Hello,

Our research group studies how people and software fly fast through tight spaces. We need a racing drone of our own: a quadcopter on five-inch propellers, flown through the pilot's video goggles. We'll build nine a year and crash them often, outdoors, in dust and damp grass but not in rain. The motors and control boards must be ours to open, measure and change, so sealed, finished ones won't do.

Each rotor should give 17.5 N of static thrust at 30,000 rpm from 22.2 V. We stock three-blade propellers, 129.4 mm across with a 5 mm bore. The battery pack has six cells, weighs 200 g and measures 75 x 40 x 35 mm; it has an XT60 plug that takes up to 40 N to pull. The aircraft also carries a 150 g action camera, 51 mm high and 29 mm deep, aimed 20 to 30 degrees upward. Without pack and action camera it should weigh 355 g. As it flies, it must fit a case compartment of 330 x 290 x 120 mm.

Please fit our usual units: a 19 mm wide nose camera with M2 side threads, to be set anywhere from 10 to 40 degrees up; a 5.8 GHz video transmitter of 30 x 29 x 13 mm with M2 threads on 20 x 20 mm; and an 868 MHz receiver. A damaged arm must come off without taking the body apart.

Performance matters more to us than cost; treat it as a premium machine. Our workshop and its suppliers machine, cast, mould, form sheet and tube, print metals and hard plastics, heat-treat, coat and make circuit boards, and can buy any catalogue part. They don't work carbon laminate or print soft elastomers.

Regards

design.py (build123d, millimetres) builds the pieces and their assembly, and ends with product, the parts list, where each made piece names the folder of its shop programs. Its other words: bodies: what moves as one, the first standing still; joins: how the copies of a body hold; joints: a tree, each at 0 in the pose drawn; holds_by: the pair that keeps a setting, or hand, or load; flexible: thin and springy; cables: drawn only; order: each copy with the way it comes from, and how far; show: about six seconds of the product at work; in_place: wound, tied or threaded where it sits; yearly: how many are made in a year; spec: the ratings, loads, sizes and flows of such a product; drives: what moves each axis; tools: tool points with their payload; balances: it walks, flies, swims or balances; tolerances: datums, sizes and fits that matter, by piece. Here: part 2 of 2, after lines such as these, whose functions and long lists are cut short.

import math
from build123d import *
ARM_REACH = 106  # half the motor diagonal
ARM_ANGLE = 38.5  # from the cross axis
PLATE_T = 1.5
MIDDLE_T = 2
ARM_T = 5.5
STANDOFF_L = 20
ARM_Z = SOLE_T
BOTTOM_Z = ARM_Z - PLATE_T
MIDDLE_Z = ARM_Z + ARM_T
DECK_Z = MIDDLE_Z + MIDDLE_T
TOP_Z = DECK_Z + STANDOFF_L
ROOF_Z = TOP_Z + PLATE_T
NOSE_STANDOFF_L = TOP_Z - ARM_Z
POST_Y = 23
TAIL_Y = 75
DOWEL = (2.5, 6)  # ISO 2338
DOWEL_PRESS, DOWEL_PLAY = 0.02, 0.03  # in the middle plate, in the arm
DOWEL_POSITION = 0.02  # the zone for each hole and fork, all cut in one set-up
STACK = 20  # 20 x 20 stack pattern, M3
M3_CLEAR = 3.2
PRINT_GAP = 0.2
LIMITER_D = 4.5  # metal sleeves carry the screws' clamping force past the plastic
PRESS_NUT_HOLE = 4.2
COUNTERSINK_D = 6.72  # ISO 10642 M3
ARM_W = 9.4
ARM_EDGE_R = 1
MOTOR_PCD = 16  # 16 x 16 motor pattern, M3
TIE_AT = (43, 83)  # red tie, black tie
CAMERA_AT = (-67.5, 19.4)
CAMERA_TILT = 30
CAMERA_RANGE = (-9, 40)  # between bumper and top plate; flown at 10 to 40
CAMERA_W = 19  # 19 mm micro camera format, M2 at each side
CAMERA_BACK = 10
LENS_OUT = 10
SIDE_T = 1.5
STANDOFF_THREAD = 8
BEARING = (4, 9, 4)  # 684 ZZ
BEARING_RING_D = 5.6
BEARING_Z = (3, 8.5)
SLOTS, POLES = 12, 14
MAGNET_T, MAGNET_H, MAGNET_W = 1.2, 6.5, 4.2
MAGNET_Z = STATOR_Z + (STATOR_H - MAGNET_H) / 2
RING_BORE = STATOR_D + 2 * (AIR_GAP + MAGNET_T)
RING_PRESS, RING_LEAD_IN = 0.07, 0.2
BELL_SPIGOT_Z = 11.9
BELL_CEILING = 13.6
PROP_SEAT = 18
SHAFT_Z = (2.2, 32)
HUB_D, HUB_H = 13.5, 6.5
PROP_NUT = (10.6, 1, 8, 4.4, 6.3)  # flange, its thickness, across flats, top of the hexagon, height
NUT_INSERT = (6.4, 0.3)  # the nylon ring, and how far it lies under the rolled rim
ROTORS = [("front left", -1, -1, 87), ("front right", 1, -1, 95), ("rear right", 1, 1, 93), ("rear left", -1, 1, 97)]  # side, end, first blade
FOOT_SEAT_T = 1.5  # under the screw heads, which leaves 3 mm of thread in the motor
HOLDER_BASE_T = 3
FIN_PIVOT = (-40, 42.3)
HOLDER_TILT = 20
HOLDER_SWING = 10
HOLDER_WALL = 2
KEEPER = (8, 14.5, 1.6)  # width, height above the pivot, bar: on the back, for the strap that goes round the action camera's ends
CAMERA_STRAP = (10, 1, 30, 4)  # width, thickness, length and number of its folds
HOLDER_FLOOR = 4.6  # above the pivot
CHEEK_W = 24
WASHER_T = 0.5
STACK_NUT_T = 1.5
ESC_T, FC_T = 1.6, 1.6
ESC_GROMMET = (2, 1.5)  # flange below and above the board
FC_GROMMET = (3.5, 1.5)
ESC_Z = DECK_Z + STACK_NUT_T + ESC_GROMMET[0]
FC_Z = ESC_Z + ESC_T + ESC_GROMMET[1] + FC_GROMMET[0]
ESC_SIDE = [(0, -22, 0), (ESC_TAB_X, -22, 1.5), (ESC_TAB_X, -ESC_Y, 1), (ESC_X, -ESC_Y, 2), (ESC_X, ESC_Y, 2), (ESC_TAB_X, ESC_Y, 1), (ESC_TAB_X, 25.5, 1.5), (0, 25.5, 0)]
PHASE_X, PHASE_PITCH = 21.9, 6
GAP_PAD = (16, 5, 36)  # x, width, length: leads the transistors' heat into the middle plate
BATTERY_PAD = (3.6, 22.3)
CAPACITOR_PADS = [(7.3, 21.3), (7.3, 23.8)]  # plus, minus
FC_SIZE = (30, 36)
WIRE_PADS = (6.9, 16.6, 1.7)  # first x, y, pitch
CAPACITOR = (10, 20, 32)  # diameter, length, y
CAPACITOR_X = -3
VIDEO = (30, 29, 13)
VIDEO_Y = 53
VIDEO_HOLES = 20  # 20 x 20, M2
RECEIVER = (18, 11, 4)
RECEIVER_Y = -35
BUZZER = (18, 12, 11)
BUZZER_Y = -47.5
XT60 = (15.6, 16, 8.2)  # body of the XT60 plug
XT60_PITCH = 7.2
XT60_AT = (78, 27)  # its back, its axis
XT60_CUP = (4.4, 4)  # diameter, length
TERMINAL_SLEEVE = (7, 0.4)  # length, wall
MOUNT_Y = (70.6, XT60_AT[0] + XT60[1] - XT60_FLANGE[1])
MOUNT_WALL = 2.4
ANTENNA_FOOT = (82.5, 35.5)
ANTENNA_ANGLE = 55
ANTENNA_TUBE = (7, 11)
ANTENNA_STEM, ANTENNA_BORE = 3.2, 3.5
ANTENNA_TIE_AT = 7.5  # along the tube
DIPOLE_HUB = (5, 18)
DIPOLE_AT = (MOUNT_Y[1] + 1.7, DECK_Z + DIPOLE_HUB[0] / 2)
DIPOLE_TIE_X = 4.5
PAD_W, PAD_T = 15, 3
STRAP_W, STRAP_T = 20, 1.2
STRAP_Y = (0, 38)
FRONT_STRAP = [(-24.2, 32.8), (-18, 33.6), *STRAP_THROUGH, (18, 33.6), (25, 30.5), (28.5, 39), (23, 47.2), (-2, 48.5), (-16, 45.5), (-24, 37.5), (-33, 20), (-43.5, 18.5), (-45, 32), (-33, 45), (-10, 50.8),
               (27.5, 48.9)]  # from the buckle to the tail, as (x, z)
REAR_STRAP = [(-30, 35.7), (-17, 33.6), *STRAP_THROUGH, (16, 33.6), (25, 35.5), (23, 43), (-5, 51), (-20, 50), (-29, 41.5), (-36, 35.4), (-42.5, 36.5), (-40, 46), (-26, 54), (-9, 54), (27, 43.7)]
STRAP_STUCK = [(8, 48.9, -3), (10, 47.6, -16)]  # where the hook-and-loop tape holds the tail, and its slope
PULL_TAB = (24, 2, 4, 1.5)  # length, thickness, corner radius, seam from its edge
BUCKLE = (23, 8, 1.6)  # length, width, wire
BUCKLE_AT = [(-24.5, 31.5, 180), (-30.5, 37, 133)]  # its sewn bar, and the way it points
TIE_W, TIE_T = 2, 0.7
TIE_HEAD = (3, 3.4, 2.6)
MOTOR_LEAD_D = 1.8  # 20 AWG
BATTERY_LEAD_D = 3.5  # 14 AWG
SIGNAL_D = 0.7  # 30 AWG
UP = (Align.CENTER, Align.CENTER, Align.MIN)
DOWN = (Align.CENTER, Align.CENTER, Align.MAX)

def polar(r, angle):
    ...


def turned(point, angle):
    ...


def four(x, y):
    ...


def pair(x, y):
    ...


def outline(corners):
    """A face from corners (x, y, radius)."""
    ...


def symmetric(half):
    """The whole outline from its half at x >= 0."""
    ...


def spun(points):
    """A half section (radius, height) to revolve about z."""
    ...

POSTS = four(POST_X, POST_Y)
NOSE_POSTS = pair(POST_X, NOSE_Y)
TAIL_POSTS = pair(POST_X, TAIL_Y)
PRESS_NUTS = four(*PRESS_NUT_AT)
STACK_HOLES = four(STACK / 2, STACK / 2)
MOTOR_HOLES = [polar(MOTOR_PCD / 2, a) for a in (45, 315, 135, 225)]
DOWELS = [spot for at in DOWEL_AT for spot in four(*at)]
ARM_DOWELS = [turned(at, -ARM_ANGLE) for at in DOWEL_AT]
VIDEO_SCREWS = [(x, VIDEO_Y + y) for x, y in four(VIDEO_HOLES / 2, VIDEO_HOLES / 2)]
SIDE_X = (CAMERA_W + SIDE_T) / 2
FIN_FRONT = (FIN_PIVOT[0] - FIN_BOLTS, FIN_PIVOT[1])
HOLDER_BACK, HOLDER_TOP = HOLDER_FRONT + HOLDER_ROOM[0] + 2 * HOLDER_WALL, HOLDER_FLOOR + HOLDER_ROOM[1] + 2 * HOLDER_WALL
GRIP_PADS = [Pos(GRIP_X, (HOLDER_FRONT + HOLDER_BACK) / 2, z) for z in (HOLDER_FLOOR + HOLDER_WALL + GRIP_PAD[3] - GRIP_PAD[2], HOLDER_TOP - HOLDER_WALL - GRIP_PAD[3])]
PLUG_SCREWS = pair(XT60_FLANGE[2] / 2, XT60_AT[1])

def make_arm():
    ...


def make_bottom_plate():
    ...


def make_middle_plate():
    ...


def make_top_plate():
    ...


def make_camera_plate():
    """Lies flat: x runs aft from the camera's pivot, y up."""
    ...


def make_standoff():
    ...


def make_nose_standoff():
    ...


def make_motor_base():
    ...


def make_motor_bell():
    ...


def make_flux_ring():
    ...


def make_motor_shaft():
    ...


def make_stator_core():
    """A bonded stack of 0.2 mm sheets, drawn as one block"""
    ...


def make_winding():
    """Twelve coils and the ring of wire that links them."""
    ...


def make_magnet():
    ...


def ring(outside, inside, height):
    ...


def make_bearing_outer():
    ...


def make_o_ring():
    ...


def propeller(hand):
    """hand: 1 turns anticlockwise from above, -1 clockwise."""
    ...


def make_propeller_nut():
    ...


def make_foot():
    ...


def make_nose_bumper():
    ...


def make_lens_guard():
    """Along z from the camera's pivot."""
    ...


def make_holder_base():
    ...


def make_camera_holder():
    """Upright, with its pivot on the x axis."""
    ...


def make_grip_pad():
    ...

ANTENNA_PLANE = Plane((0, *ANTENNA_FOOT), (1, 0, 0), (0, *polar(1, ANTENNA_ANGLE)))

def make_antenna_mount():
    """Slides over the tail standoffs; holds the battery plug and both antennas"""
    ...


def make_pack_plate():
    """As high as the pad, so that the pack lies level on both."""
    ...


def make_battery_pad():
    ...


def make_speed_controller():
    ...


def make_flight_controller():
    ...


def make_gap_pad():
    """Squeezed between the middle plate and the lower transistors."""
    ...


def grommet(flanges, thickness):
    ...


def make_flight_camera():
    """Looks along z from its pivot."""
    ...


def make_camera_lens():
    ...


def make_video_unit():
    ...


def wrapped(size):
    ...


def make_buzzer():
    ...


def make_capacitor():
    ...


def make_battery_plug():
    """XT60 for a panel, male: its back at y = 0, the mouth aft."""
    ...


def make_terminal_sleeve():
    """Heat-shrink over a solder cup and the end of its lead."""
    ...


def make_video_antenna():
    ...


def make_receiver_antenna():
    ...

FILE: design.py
def strap(corners, bar, stuck):
    """Webbing that curves round the corners, with an eye round the buckle's bar and a stitched pull tab."""
    points, (tab_l, tab_t, tab_r, seam) = [Vector(corner) for corner in corners], PULL_TAB
    with BuildPart() as band:
        with BuildSketch(Plane.XZ):
            with BuildLine():
                ends = []
                for side in (STRAP_T / 2, -STRAP_T / 2):
                    beside = lambda point, way: point + way.cross(Vector(0, 0, side))
                    here = start = beside(points[0], (points[1] - points[0]).normalized())
                    for before, corner, after in zip(points, points[1:], points[2:]):
                        come, go = (corner - before).normalized(), (after - corner).normalized()
                        reach = 0.48 * min((corner - before).length, (after - corner).length)
                        Line(here, beside(corner - come * reach, come))
                        here = beside(corner + go * reach, go)
                        TangentArc(beside(corner - come * reach, come), here, tangent=come)
                    Line(here, beside(points[-1] - go * tab_r, go))
                    ends.append((start, beside(points[-1] - go * tab_r, go)))
                for across in zip(*ends):
                    Line(*across)
            make_face()
            with Locations(stuck[:2]):
                Rectangle(16, STRAP_T, rotation=stuck[2])
            with Locations(bar[:2]):
                Circle(BUCKLE[2] / 2 + STRAP_T)
                Circle(BUCKLE[2] / 2, mode=Mode.SUBTRACT)
        extrude(amount=STRAP_W / 2, both=True)
        middle = points[-1] - go * tab_l / 2
        tab = Plane((middle.X, 0, middle.Y), (go.X, 0, go.Y), (-go.Y, 0, go.X)).offset(-STRAP_T / 2)
        with BuildSketch(tab):
            RectangleRounded(tab_l, STRAP_W, tab_r)
        extrude(amount=tab_t)
        with BuildSketch(tab.offset(tab_t)):
            for inset, mode in ((seam, Mode.ADD), (seam + 0.6, Mode.SUBTRACT)):
                RectangleRounded(tab_l - 2 * inset, STRAP_W - 2 * inset, tab_r - inset, mode=mode)
        extrude(amount=-0.3, mode=Mode.SUBTRACT)
    return band.part


def make_camera_strap():
    width, thick, length, folds = CAMERA_STRAP
    levels = [0] + [KEEPER[2] + (k + 1) * (thick + PRINT_GAP) + PRINT_GAP for k in range(folds)]
    with BuildPart() as folded:
        with BuildSketch():
            for k, (low, high) in enumerate(zip(levels, levels[1:])):
                with BuildSketch(mode=Mode.PRIVATE) as fold:
                    SlotOverall(length, high - low + thick)
                    SlotOverall(length - 2 * thick, high - low - thick, mode=Mode.SUBTRACT)
                    with Locations(((-1) ** k * length / 2, 0)):
                        Rectangle(length, high - low - thick, mode=Mode.SUBTRACT)
                with Locations((0, (low + high + thick) / 2)):
                    add(fold.sketch)
        extrude(amount=width / 2, both=True)
    return folded.part


def make_buckle():
    length, width, wire = BUCKLE
    with BuildPart() as buckle:
        with BuildLine() as path:
            FilletPolyline(*[(x + width / 2, y) for x, y in four(width / 2, length / 2)], radius=1.2, close=True)
        line = Wire(path.edges())
        with BuildSketch(Plane(line @ 0, z_dir=line % 0)):
            Circle(wire / 2)
        sweep(path=line)
    return buckle.part


def cable_tie(inside, head_at):
    """A tie drawn round the outline inside, along z, with its head at head_at."""
    with BuildPart() as tie:
        with BuildSketch():
            add(inside)
            offset(amount=TIE_T)
            add(inside, mode=Mode.SUBTRACT)
        extrude(amount=TIE_W / 2, both=True)
        with BuildSketch():
            with Locations(head_at):
                RectangleRounded(TIE_HEAD[2], TIE_HEAD[0], 0.6)
        extrude(amount=TIE_HEAD[1] / 2, both=True)
    return tie.part


def make_arm_tie():
    half, over = ARM_W / 2, ARM_T + MOTOR_LEAD_D + 0.2
    return cable_tie(symmetric([(half, 0, ARM_EDGE_R), (half, ARM_T + 0.2, 1.5), (half - 2, over, 1.5)]), (half + TIE_HEAD[2] / 2, ARM_T - 1.5))


def make_buzzer_tie():
    half = BUZZER[0] / 2
    return cable_tie(symmetric([(half, -PLATE_T, 0.05), (half, BUZZER[2], 1)]), (half + TIE_HEAD[2] / 2, BUZZER[2] / 2))


def make_capacitor_tie():
    half = CAPACITOR[0] / 2
    return cable_tie(symmetric([(half, -MIDDLE_T, 0.05), (half, CAPACITOR[0], half - 0.05)]), Location((0, -MIDDLE_T - TIE_HEAD[2] / 2), 90))


def make_antenna_tie():
    """Round the back of the tube and, in the notch, the stem."""
    tube, stem = ANTENNA_TUBE[0] / 2, ANTENNA_STEM / 2
    with BuildSketch() as inside:
        Circle(tube)
        Rectangle(2 * tube, tube, align=(Align.CENTER, Align.MIN), mode=Mode.SUBTRACT)
        add(outline([(tube, 0, 0), (0, tube * math.tan(math.asin(stem / tube)), stem), (-tube, 0, 0)]))
    return cable_tie(inside.sketch, Location((0, stem + TIE_HEAD[2] / 2), 90))


def make_dipole_tie():
    """Round the dipole's hub and the mount's back wall: x runs aft from the hub."""
    r, wall = DIPOLE_HUB[0] / 2, MOUNT_Y[1] - MOUNT_WALL - DIPOLE_AT[0]
    return cable_tie(outline([(wall, -r, 0.05), (r, -r, r - 0.05), (r, r, r - 0.05), (wall, r, 0.05)]), Location((-r, -r - TIE_HEAD[2] / 2), 90))


# ---------------------------------------------------------------- Fasteners
def screw(d, length, head, socket):
    """head: its half section from the shank outward; socket: across flats, depth."""
    with BuildPart() as part:
        with BuildSketch(Plane.XZ):
            add(head)
            with Locations((0, -length)):
                Rectangle(d / 2, length, align=Align.MIN)
        revolve(axis=Axis.Z)
        with BuildSketch(Plane.XY.offset(head.bounding_box().max.Y)):
            RegularPolygon(socket[0] / 2, 6, major_radius=False)
        extrude(amount=-socket[1], mode=Mode.SUBTRACT)
    return part.part


def button_screw(length):
    with BuildSketch() as head:
        with BuildLine():
            Polyline((1.3, 1.65), (0, 1.65), (0, 0), (2.85, 0), (2.85, 0.3))
            RadiusArc((1.3, 1.65), (2.85, 0.3), 3)
        make_face()
    return screw(3, length, head.sketch, (2, 1.1))


def cap_screw(d, length):
    across, key = {2: (3.8, 1.5), 3: (5.5, 2.5)}[d]
    return screw(d, length, outline([(0, 0, 0), (across / 2, 0, 0), (across / 2, d, 0.3), (0, d, 0)]), (key, 0.55 * d))


def make_holder_bolt():
    with BuildPart() as bolt:
        add(cap_screw(3, 30))
        with BuildSketch():  # the knurl
            with PolarLocations(2.8, 20):
                RegularPolygon(0.25, 4)
        extrude(amount=2.4, mode=Mode.SUBTRACT)
    return bolt.part


def dowel():
    (d, length), c = DOWEL, 0.25
    with BuildPart() as pin:
        Cylinder(d / 2, length, align=UP)
        chamfer(pin.edges().filter_by(GeomType.CIRCLE), c)
    return pin.part


def countersunk_screw(length):
    return screw(3, length, outline([(0, -1.86, 0), (1.5, -1.86, 0), (COUNTERSINK_D / 2, 0, 0), (0, 0, 0)]), (2, 1.1))


def tapping_screw():
    with BuildPart() as part:
        revolve(spun([(0, -9.5), (0.2, -9.5), (1.1, -7.7), (1.1, 0), (2.1, 0), (2.1, 1.1), (1.4, 1.8), (0, 1.8)]), Axis.Z)
        with Locations((0, 0, 1.8)), PolarLocations(0, 2, angular_range=180):
            Box(2, 0.5, 1.1, align=DOWN, mode=Mode.SUBTRACT)
    return part.part


def nut(height):
    with BuildPart() as part:
        with BuildSketch():
            RegularPolygon(2.75, 6, major_radius=False)
        extrude(amount=height)
        revolve(spun([(0, 0), (2.75, 0), (3.3, 0.35), (3.3, height - 0.35), (2.75, height), (0, height)]), Axis.Z, mode=Mode.INTERSECT)
        Hole(1.5)
    return part.part


def make_stack_lock_nut():
    with BuildPart() as part:
        with BuildSketch():
            RegularPolygon(2.75, 6, major_radius=False)
        extrude(amount=4)
        revolve(spun([(1.5, 0), (2.7, 0), (3.3, 0.35), (3.3, 2.05), (2.6, 2.4), (2.6, 3.4), (2.2, 4), (1.5, 4)]), Axis.Z, mode=Mode.INTERSECT)
    return part.part


def make_press_nut():
    with BuildPart() as part:
        Cylinder(3.15, 1.5, align=UP)
        Cylinder(PRESS_NUT_HOLE / 2, 0.9, align=DOWN)
        Hole(1.5)
    return part.part


# ---------------------------------------------------------------- Places
FLIP = Rot(180, 0, 0)
ARMS = [Rot(0, 0, math.degrees(math.atan2(end * polar(1, ARM_ANGLE)[1], side * polar(1, ARM_ANGLE)[0]))) for _, side, end, _ in ROTORS]
HANDS = [-side * end for _, side, end, _ in ROTORS]
MOTORS = [arm * Pos(ARM_REACH, 0, MIDDLE_Z) for arm in ARMS]
BELLS = [Pos(motor.position) * Rot(0, 0, rotor[3]) for motor, rotor in zip(MOTORS, ROTORS)]
CAMERA = Pos(0, *CAMERA_AT) * Rot(90 - CAMERA_TILT, 0, 0)
HOLDER = Pos(0, *FIN_PIVOT) * Rot(-HOLDER_TILT, 0, 0)
BOLTS = [Pos(0, *FIN_FRONT) * Rot(0, 90, 0), Pos(0, *FIN_PIVOT) * Rot(0, -90, 0)]
UPRIGHT = Rot(90, 0, 0)
ACROSS = Rot(0, 0, 90) * UPRIGHT


def tie_place(k, along):
    return ARMS[k] * Pos(along, 0, ARM_Z) * Rot(0, 0, 90 * ROTORS[k][1]) * UPRIGHT


if __name__ == "__main__":
    arm, post, nose_post, side_plate, foot = make_arm(), make_standoff(), make_nose_standoff(), make_camera_plate(), make_foot()
    base, bell, flux_ring, shaft, core, winding, magnet = make_motor_base(), make_motor_bell(), make_flux_ring(), make_motor_shaft(), make_stator_core(), make_winding(), make_magnet()
    outer_ring, inner_ring, o_ring, washer = make_bearing_outer(), ring(BEARING_RING_D, BEARING[0], BEARING[2]), make_o_ring(), ring(7, M3_CLEAR, WASHER_T)
    props, prop_nut, arm_tie, buckle, press_nut = {hand: propeller(hand) for hand in (1, -1)}, make_propeller_nut(), make_arm_tie(), make_buckle(), make_press_nut()
    button = {length: button_screw(length) for length in (5, 8, 10, 12, 16)}
    stack_screw, m2_screw, bolt, thin_nut, full_nut = countersunk_screw(20), cap_screw(2, 5), make_holder_bolt(), nut(STACK_NUT_T), nut(2.4)
    low_grommet, tall_grommet = grommet(ESC_GROMMET, ESC_T), grommet(FC_GROMMET, FC_T)
    spacer, stack_lock_nut, plug_screw, dipole_tie = ring(LIMITER_D, M3_CLEAR, FOOT_SEAT_T), make_stack_lock_nut(), tapping_screw(), make_dipole_tie()
    pin, base_spacer, gap_pad, grip_pad, terminal_sleeve = dowel(), ring(LIMITER_D, M3_CLEAR, HOLDER_BASE_T), make_gap_pad(), make_grip_pad(), make_terminal_sleeve()
    assembly = Compound(children=[
        Pos(0, 0, BOTTOM_Z) * make_bottom_plate(),  # Bottom plate-1
        Pos(0, 0, MIDDLE_Z) * make_middle_plate(),  # Middle plate-1
        Pos(0, 0, TOP_Z) * make_top_plate(),  # Top plate-1
        *[at * (Pos(0, 0, ARM_Z) if hand < 0 else Pos(0, 0, MIDDLE_Z) * FLIP) * arm for at, hand in zip(ARMS, HANDS)],  # Arm
        *[Pos(x - SIDE_T / 2, *CAMERA_AT) * ACROSS * side_plate for x in (-SIDE_X, SIDE_X)],  # Camera plate
        *[Pos(x, y, DECK_Z) * post for x, y in POSTS + TAIL_POSTS],  # Standoff
        *[Pos(x, y, ARM_Z) * nose_post for x, y in NOSE_POSTS],  # Nose standoff
        *[Pos(x, y, DECK_Z) * press_nut for x, y in PRESS_NUTS],  # Press nut
        *[Pos(x, y, DECK_Z - DOWEL[1]) * pin for x, y in DOWELS],  # Arm dowel
        *[Pos(x, y, BOTTOM_Z) * FLIP * button[12] for x, y in PRESS_NUTS],  # Outer arm screw
        *[Pos(x, y, BOTTOM_Z) * FLIP * button[16] for x, y in POSTS],  # Inner arm screw
        *[Pos(x, y, z) * FLIP * button[8] for posts, z in ((NOSE_POSTS, BOTTOM_Z), (TAIL_POSTS, MIDDLE_Z)) for x, y in posts],  # Frame screw
        *[Pos(x, y, ROOF_Z) * button[8] for x, y in POSTS[2:] + TAIL_POSTS],  # Frame screw
        *[Pos(x, y, ROOF_Z + HOLDER_BASE_T) * button[10] for x, y in NOSE_POSTS + POSTS[:2]],  # Holder base screw
        *[Pos(x, y, ROOF_Z) * base_spacer for x, y in NOSE_POSTS + POSTS[:2]],  # Holder base spacer
        *[at * base for at in MOTORS],  # Motor base
        *[at * core for at in MOTORS],  # Stator core
        *[at * winding for at in MOTORS],  # Stator winding
        *[at * Pos(0, 0, z) * outer_ring for at in MOTORS for z in BEARING_Z],  # Bearing outer ring
        *[at * Pos(0, 0, z) * inner_ring for at in MOTORS for z in BEARING_Z],  # Bearing inner ring
        *[at * shaft for at in BELLS],  # Motor shaft
        *[at * bell for at in BELLS],  # Motor bell
        *[at * flux_ring for at in BELLS],  # Rotor flux ring
        *[at * Rot(0, 0, k * 360 / POLES) * Pos(0, 0, MAGNET_Z) * magnet for at in BELLS for k in range(0, POLES, 2)],  # Rotor magnet
        *[at * Rot(0, 0, k * 360 / POLES) * Pos(0, 0, MAGNET_Z) * magnet for at in BELLS for k in range(1, POLES, 2)],  # Reversed rotor magnet
        *[at * Pos(0, 0, (SHAFT_Z[0] + BEARING_Z[0]) / 2) * o_ring for at in BELLS],  # Preload O-ring
        *[at * Pos(0, 0, SHAFT_Z[0] - WASHER_T) * washer for at in BELLS],  # Shaft washer
        *[at * Pos(0, 0, SHAFT_Z[0] - WASHER_T) * FLIP * button[5] for at in BELLS],  # Shaft screw
        *[at * Pos(0, 0, PROP_SEAT) * props[hand] for at, hand in zip(BELLS, HANDS) if hand < 0],  # Propeller CW
        *[at * Pos(0, 0, PROP_SEAT) * props[hand] for at, hand in zip(BELLS, HANDS) if hand > 0],  # Propeller CCW
        *[at * Pos(0, 0, PROP_SEAT + HUB_H) * prop_nut for at in BELLS],  # Lock nut
        *[at * Pos(ARM_REACH, 0, 0) * foot for at in ARMS],  # Foot
        *[at * Pos(x, y, -ARM_T - FOOT_SEAT_T) * spacer for at in MOTORS for x, y in MOTOR_HOLES],  # Motor screw spacer
        *[at * Pos(x, y, -ARM_T - FOOT_SEAT_T) * FLIP * button[10] for at in MOTORS for x, y in MOTOR_HOLES],  # Motor screw
        *[tie_place(k, TIE_AT[0]) * arm_tie for k in range(4)],  # Red tie
        *[tie_place(k, TIE_AT[1]) * arm_tie for k in range(4)],  # Black tie
        *[Pos(x, y, MIDDLE_Z) * FLIP * stack_screw for x, y in STACK_HOLES],  # Stack screw
        *[Pos(x, y, DECK_Z) * thin_nut for x, y in STACK_HOLES],  # Stack nut
        *[Pos(x, y, ESC_Z) * low_grommet for x, y in STACK_HOLES],  # Low grommet
        *[Pos(x, y, FC_Z) * tall_grommet for x, y in STACK_HOLES],  # Tall grommet
        *[Pos(x, y, FC_Z + FC_T + FC_GROMMET[1]) * stack_lock_nut for x, y in STACK_HOLES],  # Stack lock nut
        *[Pos(x, y, DECK_Z) * gap_pad for x, y in pair(GAP_PAD[0], 0)],  # Thermal pad
        Pos(0, 0, ESC_Z) * make_speed_controller(),  # Speed controller-1
        Pos(0, 0, FC_Z) * make_flight_controller(),  # Flight controller-1
        Pos(CAPACITOR_X, CAPACITOR[2], DECK_Z + CAPACITOR[0] / 2) * Rot(0, 90, 0) * make_capacitor(),  # Capacitor-1
        Pos(0, CAPACITOR[2], DECK_Z) * ACROSS * make_capacitor_tie(),  # Capacitor tie-1
        Pos(0, VIDEO_Y, DECK_Z) * make_video_unit(),  # Video unit-1
        *[Pos(x, y, MIDDLE_Z) * FLIP * m2_screw for x, y in VIDEO_SCREWS],  # Video unit screw
        Pos(0, RECEIVER_Y, ARM_Z) * wrapped(RECEIVER),  # Receiver-1
        Pos(0, BUZZER_Y, ARM_Z) * make_buzzer(),  # Buzzer-1
        Pos(0, BUZZER_Y, ARM_Z) * UPRIGHT * make_buzzer_tie(),  # Buzzer tie-1
        CAMERA * make_flight_camera(),  # Flight camera-1
        CAMERA * Pos(0, 0, LENS_OUT - 1) * make_camera_lens(),  # Camera lens-1
        CAMERA * make_lens_guard(),  # Lens guard-1
        *[Pos(0, *CAMERA_AT) * Rot(0, turn, 0) * Pos(0, 0, CAMERA_W / 2 + SIDE_T) * m2_screw for turn in (-90, 90)],  # Camera screw
        Pos(0, 0, 0) * make_nose_bumper(),  # Nose bumper-1
        Pos(0, 0, 0) * make_antenna_mount(),  # Antenna mount-1
        Pos(0, *XT60_AT) * make_battery_plug(),  # Battery plug-1
        *[Pos(x, *XT60_AT) * UPRIGHT * terminal_sleeve for x in (-XT60_PITCH / 2, XT60_PITCH / 2)],  # Terminal sleeve
        *[Pos(x, XT60_AT[0] + XT60[1], z) * Rot(-90, 0, 0) * plug_screw for x, z in PLUG_SCREWS],  # Plug screw
        ANTENNA_PLANE.location * make_video_antenna(),  # Video antenna-1
        ANTENNA_PLANE.location * Pos(0, 0, ANTENNA_TIE_AT) * make_antenna_tie(),  # Antenna tie-1
        Pos(0, *DIPOLE_AT) * make_receiver_antenna(),  # Receiver antenna-1
        *[Pos(x, *DIPOLE_AT) * ACROSS * dipole_tie for x in (-DIPOLE_TIE_X, DIPOLE_TIE_X)],  # Dipole tie
        Pos(0, 0, 0) * make_holder_base(),  # Holder base-1
        HOLDER * make_camera_holder(),  # Camera holder-1
        *[HOLDER * at * grip_pad for at in GRIP_PADS],  # Grip pad
        HOLDER * Pos(0, HOLDER_BACK, KEEPER[1]) * make_camera_strap(),  # Camera strap-1
        *[at * Pos(0, 0, CHEEK_W / 2 + WASHER_T) * bolt for at in BOLTS],  # Holder bolt
        *[at * Pos(0, 0, z) * washer for at in BOLTS for z in (CHEEK_W / 2, -CHEEK_W / 2 - WASHER_T)],  # Holder washer
        *[at * Pos(0, 0, -CHEEK_W / 2 - WASHER_T) * FLIP * full_nut for at in BOLTS],  # Holder nut
        Pos(0, 0, ROOF_Z) * make_battery_pad(),  # Battery pad-1
        Pos(0, 0, ROOF_Z) * make_pack_plate(),  # Pack plate-1
        Pos(0, STRAP_Y[0], 0) * strap(FRONT_STRAP, BUCKLE_AT[0], STRAP_STUCK[0]),  # Front strap-1
        Pos(0, STRAP_Y[1], 0) * strap(REAR_STRAP, BUCKLE_AT[1], STRAP_STUCK[1]),  # Rear strap-1
        *[Pos(x, y, z) * Rot(0, -way, 0) * buckle for y, (x, z, way) in zip(STRAP_Y, BUCKLE_AT)],  # Buckle
    ])


# ---------------------------------------------------------------- Wiring
def wire(d, colour, *points):
    """Through (place, direction) or (place, direction, body)."""
    return {"d": d, "finish": f"{colour} rubber", "through": [[(*body, "frame")[0], list(at), list(way)] for at, way, *body in points]}


def motor_leads(side, end):
    leads, lying, pad_z = [], MIDDLE_Z + MOTOR_LEAD_D / 2 + 0.1, ESC_Z + ESC_T + MOTOR_LEAD_D / 2
    mirrored = lambda x, y, z: (side * x, end * y, z)
    for k in range(3):
        across = (k - 1) * MOTOR_LEAD_D
        on_arm = lambda along, z: mirrored(*turned((along, across), ARM_ANGLE), z)
        inward = lambda rise: mirrored(*polar(-1, ARM_ANGLE), rise)
        tie, pad = Vector(on_arm(TIE_AT[0] - 1, pad_z)), Vector(mirrored(PHASE_X, (k + 0.5) * PHASE_PITCH, pad_z))
        way, over_nut = (pad - tie).normalized(), tie + (pad - tie).normalized() * 7
        leads.append(wire(MOTOR_LEAD_D, "black", (on_arm(ARM_REACH - 8.6, MIDDLE_Z + 3.2), inward(-0.7)), (on_arm(ARM_REACH - 16, lying), inward(0)), (on_arm(TIE_AT[1], lying), inward(0)),
                          (on_arm(TIE_AT[0] - 1, lying), inward(0)), (over_nut - (0, 0, 2.2), way + (0, 0, 0.7)), (pad - way * 3, way), (pad, way)))
    return leads


def signal_wires(colours, side, end, start, *between):
    """From a unit to a row of pads on the flight controller, side by side past the standoff."""
    first, pad_y, pitch = WIRE_PADS
    return [wire(SIGNAL_D, colour, *[((side * (5.9 + 0.9 * k), y, z), (0, *way)) for y, z, way in (start, *between)],
                 ((side * (first + pitch * k), end * pad_y, FC_Z + FC_T + 0.2), (side * k * 0.15, -end, -0.5))) for k, colour in enumerate(colours)]


AFT, FORE = (0, 1, 0), (0, -1, 0)
ESC_TOP, FC_TOP, VIDEO_TOP = ESC_Z + ESC_T, FC_Z + FC_T, DECK_Z + VIDEO[2]
SOCKET_Z = 1.5  # the JST SH contacts above their board
PAST_POST = (-POST_Y + 2, FC_TOP + 1.5, (1, 0.1))
CAN_END, CAN_Z = CAPACITOR_X + CAPACITOR[1] / 2, DECK_Z + CAPACITOR[0] / 2
CABLES = [
    *[lead for _, side, end, _ in ROTORS for lead in motor_leads(side, end)],
    *[wire(BATTERY_LEAD_D, colour, ((side * BATTERY_PAD[0], BATTERY_PAD[1], ESC_TOP), (0, 0.15, 1)), *[((side * XT60_PITCH / 2, y, VIDEO_TOP + 3.2), AFT) for y in (34, VIDEO_Y + 11)],
           *[((side * XT60_PITCH / 2, XT60_AT[0] - ahead, XT60_AT[1]), AFT) for ahead in (TERMINAL_SLEEVE[0], XT60_CUP[1])]) for side, colour in ((1, "red"), (-1, "black"))],
    wire(0.8, "red", ((CAN_END, CAPACITOR[2], CAN_Z + 2.5), (1, 0, 0)), ((CAN_END + 2.2, CAPACITOR[2] - 3.5, CAN_Z + 2.7), FORE), ((*CAPACITOR_PADS[0], ESC_TOP), (0, -0.4, -1))),
    wire(0.8, "black", ((CAN_END, CAPACITOR[2], CAN_Z - 2.5), (1, 0, 0)), ((CAN_END + 2.2, CAPACITOR[2] - 3.5, CAN_Z - 3), FORE), ((*CAPACITOR_PADS[1], ESC_Z), (0, -0.4, 1))),
    *[wire(SIGNAL_D, colour, ((k - 3.5, ESC_SIDE[0][1] + 0.5, ESC_TOP + SOCKET_Z), FORE), ((k - 3.5, ESC_SIDE[0][1] - 3.5, (ESC_TOP + FC_TOP) / 2 + SOCKET_Z), (0, 0, 1)),
           ((k - 3.5, ESC_SIDE[0][1], FC_TOP + SOCKET_Z), AFT), ((k - 3.5, -FC_SIZE[1] / 2 + 0.5, FC_TOP + SOCKET_Z), AFT))
      for k, colour in enumerate(("red", "black", "white", "white", "white", "white", "yellow", "blue"))],
    *signal_wires(("red", "black", "white", "yellow"), 1, -1, (RECEIVER_Y + 3, ARM_Z + RECEIVER[2], (0, 1)), (-29, FC_Z - 2, (0.5, 1)), PAST_POST),
    *signal_wires(("red", "black", "yellow"), -1, -1, (BUZZER_Y + BUZZER[1] / 2, ARM_Z + BUZZER[2] - 3, (1, 0.3)), (-31, FC_Z - 2, (1, 1)), PAST_POST),
    *signal_wires(("red", "black", "white", "grey"), 1, 1, (VIDEO_Y - VIDEO[1] / 2, VIDEO_TOP - 1.5, (-1, 0.1)), (POST_Y - 2, FC_TOP + 1.5, (-1, 0))),
    wire(1.8, "black", ((CAMERA * Pos(0, 6.5, -CAMERA_BACK)).position, (0, *polar(1, -CAMERA_TILT)), "camera"), ((0, -44, 20), (0, 1, 0.4)), ((0, -26, 28), AFT), ((0, 32, 28), AFT),
         ((0, VIDEO_Y - 11, VIDEO_TOP), (0, 1, -0.7))),
    wire(1.2, "black", ((0, *ANTENNA_FOOT), (0, *polar(-1, ANTENNA_ANGLE))), ((0, 76.5, TOP_Z + 0.7), FORE), ((0, 71.5, TOP_Z + 0.5), (0, -1, -0.2)), ((0, VIDEO_Y + 12, VIDEO_TOP), (0, -0.3, -1))),
    wire(1.2, "black", ((0, RECEIVER_Y + RECEIVER[1] / 2, ARM_Z + 1.5), AFT), ((0, 40, ARM_Z + 1.5), AFT), ((0, TAIL_Y + 6, MIDDLE_Z - 2), AFT), ((0, DIPOLE_AT[0], DIPOLE_AT[1] - DIPOLE_HUB[0] / 2), (0, 0, 1))),
]


# ---------------------------------------------------------------- Product
def copies(name, last, first=1):
    return [f"{name}-{k}" for k in range(first, last + 1)]


def put(names, way=(0, 0, 1), travel=30):
    return {"put": [names] if isinstance(names, str) else names, "from": list(way), "travel": travel}


def thread(male, d, pitch, start, end):
    return {"male": male, "d": d, "pitch": pitch, "from": list(start), "to": list(end)}


def magnets(n):
    """Round the rotor, north and south in turn."""
    return [f"{('Rotor magnet', 'Reversed rotor magnet')[k % 2]}-{((n - 1) * POLES + k) // 2 + 1}" for k in range(POLES)]


def propeller_name(n):
    return f"Propeller {'CW' if HANDS[n - 1] < 0 else 'CCW'}-{(n + 1) // 2}"


def motor_steps(n):
    """Each magnet goes up the bore and outward into its notch. Once the glue has set, the rotor is balanced to G2.5 on its journal, with putty under the ring's ledge."""
    seated = [{"put": [name], "path": [[*polar(-3, ROTORS[n - 1][3] + k * 360 / POLES), 0], [0, 0, -20]]} for k, name in enumerate(magnets(n))]
    turning = [{"put": [f"Motor bell-{n}"]}, put(f"Motor shaft-{n}", BELOW, 40), put(f"Rotor flux ring-{n}", BELOW), *seated]
    bearing = lambda k: [f"Bearing outer ring-{k}", f"Bearing inner ring-{k}"]
    return [{"put": [f"Motor base-{n}"]}, put(bearing(2 * n - 1), BELOW), put(bearing(2 * n)), put([f"Stator core-{n}", f"Stator winding-{n}"]), {"group": f"rotor {n}", "steps": turning}, put(f"@rotor {n}"),
            put(f"Preload O-ring-{n}", BELOW), put(f"Shaft washer-{n}", BELOW), put(f"Shaft screw-{n}", BELOW)]


def tied(names):
    return {"put": names, "in_place": "tied"}


def titanium(name, grams):
    return {"bought": name, "material": "titanium", "finish": "titanium", "grams": grams}


BELOW, LEFT, RIGHT = (0, 0, -1), (-1, 0, 0), (1, 0, 0)
NUMBERS = range(1, len(ROTORS) + 1)
RED_PRINT = {"material": "PA12", "finish": "#cf1510 plastic"}
RED_ALLOY = {"material": "aluminium 7075-T6", "finish": "#9c1018 anodised"}
BLACK_ALLOY = {"material": "aluminium 7075-T6", "finish": "black anodised"}
STATOR = "wound stator 2406 for a brushless outrunner motor, 12 slots, 2050 KV, 25.2 V, 45 A"
CAMERA_UNIT = "digital FPV camera 19 mm with lens"
TIE = {"bought": "cable tie 2 x 100, nylon, 60 N", "material": "pa66", "finish": "black plastic", "grams": 0.12, "flexible": True}
STRAP = {"bought": "battery strap 20 x 250, aramid webbing with hook and loop", "material": "fabric", "finish": "#262626 fabric", "grams": 4}
PROPELLER = {"material": "PC", "finish": "#38383a plastic", "grams": 3.6}
MAGNET = {"material": "neodymium", "finish": "nickel", "grams": 0.25}
SPACER = {"material": "aluminium", "finish": "black anodised"}
GROMMET = {"material": "silicone", "finish": "#3c78c8 rubber"}
standoff_threads = lambda length: [thread(False, 3, 0.5, (0, 0, 0), (0, 0, STANDOFF_THREAD)), thread(False, 3, 0.5, (0, 0, length), (0, 0, length - STANDOFF_THREAD))]

product = {
    "name": "5-inch FPV racing quadcopter drone",
    "yearly": 9,
    "pieces": {
        "Bottom plate": {"folder": "bottom_plate", **BLACK_ALLOY},
        "Middle plate": {"folder": "middle_plate", **BLACK_ALLOY},
        "Top plate": {"folder": "top_plate", **BLACK_ALLOY},
        "Arm": {"folder": "arm", **BLACK_ALLOY},
        "Camera plate": {"folder": "camera_plate", **BLACK_ALLOY},
        "Pack plate": {"folder": "pack_plate", **BLACK_ALLOY},
        "Standoff": {"folder": "standoff", **RED_ALLOY, "threads": standoff_threads(STANDOFF_L)},
        "Nose standoff": {"folder": "nose_standoff", **RED_ALLOY, "threads": standoff_threads(NOSE_STANDOFF_L)},
        "Motor base": {"folder": "motor_base", **BLACK_ALLOY},
        "Motor bell": {"folder": "motor_bell", **BLACK_ALLOY},
        "Rotor flux ring": {"folder": "flux_ring", "material": "mild steel S235", "finish": "black paint"},
        "Motor shaft": {"folder": "motor_shaft", "material": "stainless steel 420", "finish": "stainless steel"},
        "Foot": {"folder": "foot", **RED_PRINT},
        "Nose bumper": {"folder": "nose_bumper", **RED_PRINT},

        "Lens guard": {"folder": "lens_guard", **RED_PRINT},
        "Holder base": {"folder": "holder_base", **RED_PRINT},
        "Camera holder": {"folder": "camera_holder", **RED_PRINT},
        "Antenna mount": {"folder": "antenna_mount", **RED_PRINT},
        "Battery pad": {"folder": "battery_pad", "material": "rubber", "finish": "black rubber"},
        "Grip pad": {"folder": "grip_pad", "material": "rubber", "finish": "black rubber"},
        "Speed controller": {"folder": "speed_controller", "material": "FR4", "finish": "black plastic"},
        "Flight controller": {"folder": "flight_controller", "material": "FR4", "finish": "black plastic"},
        "Stator core": {"bought": STATOR, "material": "silicon steel", "finish": "#2f3a33 paint", "grams": 8.2},
        "Stator winding": {"bought": STATOR, "material": "copper", "finish": "#a8322c paint", "grams": 6},
        "Rotor magnet": {"bought": f"arc magnet N52SH {MAGNET_W} x {MAGNET_H} x {MAGNET_T}, north pole inward", **MAGNET},
        "Reversed rotor magnet": {"bought": f"arc magnet N52SH {MAGNET_W} x {MAGNET_H} x {MAGNET_T}, south pole inward", **MAGNET},
        "Bearing outer ring": {"bought": "BEARING 684"},
        "Bearing inner ring": {"bought": "BEARING 684"},
        "Preload O-ring": {"bought": "ORING 4x1", "material": "rubber NBR"},
        "Shaft washer": {"bought": "ISO7089 M3"},
        "Shaft screw": {"bought": "ISO7380 M3x5, thread lock"},
        "Propeller CW": {"bought": "propeller 5.1 x 4.1, three blades, clockwise", **PROPELLER},
        "Propeller CCW": {"bought": "propeller 5.1 x 4.1, three blades, anticlockwise", **PROPELLER},
        "Lock nut": {"bought": "flanged nylon-insert lock nut M5, aluminium", "material": "aluminium", "finish": "#c41e2e anodised", "grams": 0.6, "threads": [thread(False, 5, 0.8, (0, 0, 0), (0, 0, PROP_NUT[4] - NUT_INSERT[1]))]},
        "Press nut": {"bought": "CLINCH M3"},
        "Arm dowel": {"bought": "ISO2338 2.5x6"},
        "Outer arm screw": titanium("ISO7380 M3x12, thread lock", 0.45),
        "Inner arm screw": titanium("ISO7380 M3x16, thread lock", 0.55),
        "Frame screw": titanium("ISO7380 M3x8, thread lock", 0.35),
        "Holder base screw": titanium("ISO7380 M3x10, nylon patch", 0.4),
        "Motor screw": titanium("ISO7380 M3x10, nylon patch", 0.4),
        "Motor screw spacer": {"bought": "aluminium round spacer M3 x 1.5, plain, outside 4.5", **SPACER, "grams": 0.03},
        "Holder base spacer": {"bought": "aluminium round spacer M3 x 3, plain, outside 4.5", **SPACER, "grams": 0.06},
        "Stack screw": titanium("ISO10642 M3x20", 0.65),
        "Stack nut": {"bought": "ISO4035 M3, thread lock"},
        "Stack lock nut": {"bought": "ISO10511 M3"},
        "Low grommet": {"bought": "silicone stack grommet M3 x 5.1 for a 4 mm hole", **GROMMET, "grams": 0.07},
        "Tall grommet": {"bought": "silicone stack grommet M3 x 6.6 for a 4 mm hole", **GROMMET, "grams": 0.11},
        "Thermal pad": {"bought": "thermal pad 36 x 5 x 3, soft silicone, 6 W/mK", "material": "silicone", "finish": "#55585c rubber", "grams": 1.5},
        "Holder bolt": {"bought": "ISO4762 M3x30", "finish": "blackened steel"},
        "Holder washer": {"bought": "ISO7089 M3", "finish": "blackened steel"},
        "Holder nut": {"bought": "ISO4032 M3, thread lock", "finish": "blackened steel"},
        "Video unit screw": {"bought": "ISO4762 M2x5, thread lock", "finish": "blackened steel"},
        "Camera screw": {"bought": "ISO4762 M2x5, nylon patch", "finish": "blackened steel"},
        "Flight camera": {"bought": CAMERA_UNIT, "material": "ABS", "finish": "black plastic", "grams": 5.5,
                          "threads": [thread(False, 2, 0.4, (side * CAMERA_W / 2, 0, 0), (side * (CAMERA_W / 2 - 4), 0, 0)) for side in (-1, 1)]},
        "Camera lens": {"bought": CAMERA_UNIT, "material": "glass", "finish": "#10141c glass", "grams": 0.3},
        "Video unit": {"bought": "digital video transmitter 5.8 GHz, 7.4 to 26.4 V, 6 W", "material": "aluminium", "finish": "grey anodised", "grams": 19,
                       "threads": [thread(False, 2, 0.4, (x, y, 0), (x, y, 5)) for x, y in four(VIDEO_HOLES / 2, VIDEO_HOLES / 2)]},
        "Video antenna": {"bought": "circular polarised antenna 5.8 GHz on a coaxial stem", "material": "PC", "finish": "#c9cbcd plastic", "grams": 2.5},
        "Receiver": {"bought": "radio receiver 868 MHz in heat-shrink, 5 V 0.1 A", "material": "PVC", "finish": "black plastic", "grams": 1},
        "Receiver antenna": {"bought": "T dipole antenna 868 MHz", "material": "PVC", "finish": "black plastic", "grams": 3.4},
        "Buzzer": {"bought": "finder buzzer 5 V 0.1 A with its own protected cell", "material": "PVC", "finish": "black plastic", "grams": 2.7},
        "Capacitor": {"bought": "electrolytic capacitor 1000 uF 35 V, low ESR, 10 x 20", "material": "aluminium", "finish": "#1d2340 plastic", "grams": 2.6},
        "Battery plug": {"bought": "XT60 panel plug with flange, male, 60 A", "material": "nylon", "finish": "#e8b80f plastic", "grams": 4.2},
        "Terminal sleeve": {"bought": "heat-shrink sleeve 4.8 x 7", "material": "PVC", "finish": "black plastic", "grams": 0.05, "flexible": True},
        "Plug screw": {"bought": "TAPPING 2.2x9.5", "finish": "blackened steel"},
        "Front strap": STRAP,
        "Rear strap": STRAP,
        "Camera strap": {"bought": "hook-and-loop strap 10 x 250", "material": "fabric", "finish": "#262626 fabric", "grams": 1.2},
        "Buckle": {"bought": "wire buckle for 20 mm webbing", "material": "stainless steel", "finish": "chrome", "grams": 0.9},
        "Red tie": {**TIE, "finish": "#d8301c plastic"},
        "Black tie": TIE,
        "Capacitor tie": TIE,
        "Buzzer tie": TIE,
        "Antenna tie": TIE,
        "Dipole tie": TIE,
    },
    "bodies": {
        "frame": ["Middle plate-1"],
        **{f"{rotor[0]} rotor": [f"{name}-{n}" for name in ("Motor shaft", "Motor bell", "Rotor flux ring", "Preload O-ring", "Shaft washer", "Shaft screw", "Lock nut")]
           + copies("Bearing inner ring", 2 * n, 2 * n - 1) + magnets(n) + [propeller_name(n)] for n, rotor in zip(NUMBERS, ROTORS)},
        "camera": ["Flight camera-1", "Camera lens-1", "Lens guard-1", *copies("Camera screw", 2)],
        "holder": ["Camera holder-1", *copies("Grip pad", 2), "Camera strap-1", *copies("Holder bolt", 2), *copies("Holder washer", 4), *copies("Holder nut", 2)],
    },
    "joins": [
        *[[name, "Middle plate-1", "press"] for name in copies("Press nut", 4) + copies("Arm dowel", 8)],
        *[[f"Bearing outer ring-{k}", f"Motor base-{n}", "press"] for n in NUMBERS for k in (2 * n - 1, 2 * n)],
        *[[f"{a}-{n}", f"{b}-{n}", how] for n in NUMBERS for a, b, how in (("Stator core", "Motor base", "glue"), ("Motor shaft", "Motor bell", "press"), ("Rotor flux ring", "Motor bell", "press"),
                                                                          ("Red tie", "Arm", "tie"), ("Black tie", "Arm", "tie"))],
        *[[name, f"Rotor flux ring-{n}", "glue"] for n in NUMBERS for name in magnets(n)],
        ["Capacitor tie-1", "Capacitor-1", "tie"], ["Capacitor tie-1", "Middle plate-1", "tie"], ["Buzzer tie-1", "Buzzer-1", "tie"], ["Buzzer tie-1", "Bottom plate-1", "tie"],
        ["Receiver-1", "Bottom plate-1", "glue"], ["Battery pad-1", "Top plate-1", "glue"], ["Pack plate-1", "Top plate-1", "glue"],  # all three stick by double-sided tape
        *[[name, held, "glue"] for pad, held in (("Thermal pad", "Middle plate-1"), ("Grip pad", "Camera holder-1")) for name in copies(pad, 2)],  # self-adhesive
        *[[name, "Battery plug-1", "press"] for name in copies("Terminal sleeve", 2)],  # shrunk on
        ["Camera strap-1", "Camera holder-1", "tie"],
        ["Camera lens-1", "Flight camera-1", "glue"],  # the front glass, set in its barrel by the camera's maker
        ["Lens guard-1", "Flight camera-1", "press"],
        *[[tie, held, "tie"] for tie, antenna in (("Antenna tie-1", "Video antenna-1"), ("Dipole tie-1", "Receiver antenna-1"), ("Dipole tie-2", "Receiver antenna-1")) for held in (antenna, "Antenna mount-1")],
        ["Front strap-1", "Top plate-1", "tie"], ["Rear strap-1", "Top plate-1", "tie"],  # threaded through two slots and closed through the buckle
        ["Buckle-1", "Front strap-1", "linked"], ["Buckle-2", "Rear strap-1", "linked"],
    ],
    "joints": [
        *[{"name": rotor[0], "type": "hinge", "on": "frame", "moves": f"{rotor[0]} rotor", "at": motor.position, "axis": [0, 0, 1]} for rotor, motor in zip(ROTORS, MOTORS)],
        {"name": "camera tilt", "type": "hinge", "on": "frame", "moves": "camera", "at": [0, *CAMERA_AT], "axis": LEFT, "range": [end - CAMERA_TILT for end in CAMERA_RANGE], "holds_by": ["Flight camera-1", "Camera plate-1"]},
        {"name": "holder tilt", "type": "hinge", "on": "frame", "moves": "holder", "at": [0, *FIN_PIVOT], "axis": LEFT, "range": [0, HOLDER_SWING], "holds_by": ["Camera holder-1", "Holder base-1"]},
    ],
    # 4.66 mN m/A: 0.2 N m at the 45 A peak, 0.1 N m lasting in the propeller's draught; 30,000 rpm under load
    "drives": [{"joint": rotor[0], "by": [f"Stator core-{n}", f"Rotor flux ring-{n}"], "rated": 0.1, "peak": 0.2, "speed": 30000 * 6} for n, rotor in zip(NUMBERS, ROTORS)],
    "tools": [{"on": "Battery pad-1", "at": [0, 12, ROOF_Z + PAD_T], "payload_kg": 0.2},  # the pilot's six-cell pack
              {"on": "Camera holder-1", "at": (HOLDER * Pos(0, -8, HOLDER_FLOOR + HOLDER_WALL)).position, "payload_kg": 0.15}],  # the pilot's action camera
    "balances": True,
    # VBAT   22.2 V (25.2 V full) from the pilot's pack: XT60, two 14 AWG leads, 1000 uF across the speed controller's pads, a clamp of 33 V on each board; about 6 A in a hover,
    #        46 A at the rated torque (21.5 A in each motor at 21,200 rpm, pulsed at 54 %), 180 A for seconds. A shunt measures it, and all bridges cut out at 210 A.
    #        Each motor: one 45 A bridge of 40 V transistors, three 20 AWG leads along its arm; comparators sense its angle from the back-EMF, and it is braked by its bridge.
    #        Flight controller: eight-way harness (VBAT, ground, four motor signals, telemetry, current).
    # +10V   0.6 A from the flight controller's second converter: video unit, four wires (10 V, ground, serial pair).
    # +5V    1 A from the flight controller's converter: receiver, four wires (5 V, ground, serial pair); buzzer, three wires (5 V, ground, switched line).
    # +3V3   0.3 A on each board: processors and inertial sensor.
    # The camera is fed by the video unit through its coaxial cable; each antenna has a coaxial lead. There is no fuse or stop button: the radio disarms, and the plug isolates.
    # Both boards need their firmware loaded, through the USB socket and the test pads
    # It stops all motors after 0.5 s without a valid radio command (flight controller) or 0.1 s without a valid motor signal (speed controller); a watchdog resets the flight controller, disarmed
    # It keeps them off after either stop until the pilot has disarmed and armed again
    # It adds up the time above half thrust, takes it off at lower thrust only as fast as plug and windings cool, and cuts back to half thrust at the limit
    # The harness, the camera's cable and the antennas' leads end in small plugs, which are left out
    "cables": CABLES,
    "order": [
        {"put": ["Middle plate-1"]}, put(copies("Press nut", 4)), put(copies("Arm dowel", 8), BELOW), put(copies("Stack screw", 4), BELOW), put(copies("Stack nut", 4)),
        put(copies("Arm", 4), BELOW), put("Bottom plate-1", BELOW), put(copies("Outer arm screw", 4), BELOW),
        put(copies("Standoff", 6)), put(copies("Inner arm screw", 4), BELOW), put("Nose bumper-1", FORE), put(copies("Nose standoff", 2)), put(copies("Frame screw", 4), BELOW),
        *[step for n in NUMBERS for step in (put(f"Foot-{n}", MOTORS[n - 1].x_axis.direction), {"group": f"motor {n}", "steps": motor_steps(n)}, put(f"@motor {n}"))],
        put(copies("Motor screw spacer", 16), BELOW), put(copies("Motor screw", 16), BELOW), put(copies("Thermal pad", 2)),
        {"group": "speed controller", "steps": [{"put": ["Speed controller-1"]}, put(copies("Low grommet", 4))]}, put("@speed controller"),
        put("Capacitor-1"), tied(["Capacitor tie-1", *copies("Red tie", 4), *copies("Black tie", 4)]),
        {"group": "flight controller", "steps": [{"put": ["Flight controller-1"]}, put(copies("Tall grommet", 4))]}, put("@flight controller"), put(copies("Stack lock nut", 4)),
        put("Video unit-1"), put(copies("Video unit screw", 4), BELOW), put(["Receiver-1", "Buzzer-1"]), tied(["Buzzer tie-1"]),
        {"group": "camera", "steps": [{"put": ["Flight camera-1", "Camera lens-1"]}, put("Lens guard-1", (0, *polar(1, 180 - CAMERA_TILT))), put("Camera plate-1", LEFT), put("Camera plate-2", RIGHT),
                                      put("Camera screw-1", LEFT), put("Camera screw-2", RIGHT)]}, put("@camera", travel=40),
        {"group": "tail", "steps": [{"put": ["Battery plug-1"]}, put(copies("Terminal sleeve", 2), FORE), put("Antenna mount-1", FORE, 40), put(copies("Plug screw", 2), AFT),
                                    put("Video antenna-1", (0, *polar(1, ANTENNA_ANGLE))), put("Receiver antenna-1", AFT), tied(["Antenna tie-1", *copies("Dipole tie", 2)])]}, put("@tail"),
        {"put": ["Top plate-1"], "path": [[0, 0, 2.5], [0, -20, 10], [0, 0, 30]]}, put(copies("Frame screw", 8, 5)), put("Battery pad-1"), put("Pack plate-1"), put("Holder base-1"),
        put(copies("Holder base spacer", 4)), put(copies("Holder base screw", 4)),
        {"group": "holder", "steps": [{"put": ["Camera holder-1"]}, *[{"put": [f"Grip pad-{k}"], "path": [[0, *polar(way * 5, 90 - HOLDER_TILT)], [30, 0, 0]]} for k, way in ((1, 1), (2, -1))],
                                      {"put": ["Camera strap-1"], "in_place": "threaded"}]},
        put("@holder"), put(["Holder washer-1", "Holder washer-4"], RIGHT), put(["Holder washer-2", "Holder washer-3"], LEFT),
        put("Holder bolt-1", RIGHT, 40), put("Holder bolt-2", LEFT, 40), put("Holder nut-1", LEFT), put("Holder nut-2", RIGHT),
        put([propeller_name(n) for n in NUMBERS]), put(copies("Lock nut", 4)),
        {"put": ["Front strap-1", "Rear strap-1"], "in_place": "threaded"}, {"put": copies("Buckle", 2), "in_place": "threaded"},  # each buckle comes sewn into its strap
    ],
    "show": [
        {"move": {"camera tilt": -20}, "seconds": 0.6}, {"move": {"camera tilt": 10, "holder tilt": HOLDER_SWING}, "seconds": 0.8}, {"move": {"camera tilt": 0, "holder tilt": 0}, "seconds": 0.6},
        {"move": {rotor[0]: 360 * hand for rotor, hand in zip(ROTORS, HANDS)}, "seconds": 1.2},
        {"move": {rotor[0]: 2880 * hand for rotor, hand in zip(ROTORS, HANDS)}, "seconds": 3, "steady": True},
    ],
    "tolerances": {"Rotor flux ring": {"features": [{"at": [RING_BORE / 2, 0, BELL_SPIGOT_Z], "size": "H7"}]},
                   "Motor bell": {"features": [{"at": [(RING_BORE + RING_PRESS) / 2, 0, BELL_CEILING], "size": "h7"}]},
                   "Arm": {"features": [{"at": [x + (DOWEL[0] + DOWEL_PLAY) / 2, y, ARM_T / 2], "size": "H7", "position": DOWEL_POSITION} for x, y in ARM_DOWELS]},
                   "Middle plate": {"features": [{"at": [x, y, MIDDLE_T / 2], "size": "H7", "position": DOWEL_POSITION} for x, y in DOWELS]}},
    "spec": {"grams": 355,
             "volts": 22.2, "rpm": 30000, "use": "outdoor", "mates": [["Arm-1", f"PCD {MOTOR_PCD}"], ["Middle plate-1", f"holes {STACK}"]],
             "loads": [{"on": "Motor base-1", "newtons": 17.5, "way": [0, 0, 1]}, {"on": "Battery plug-1", "newtons": 40, "way": AFT}]},  # one rotor's full thrust; unplugging the pack
}
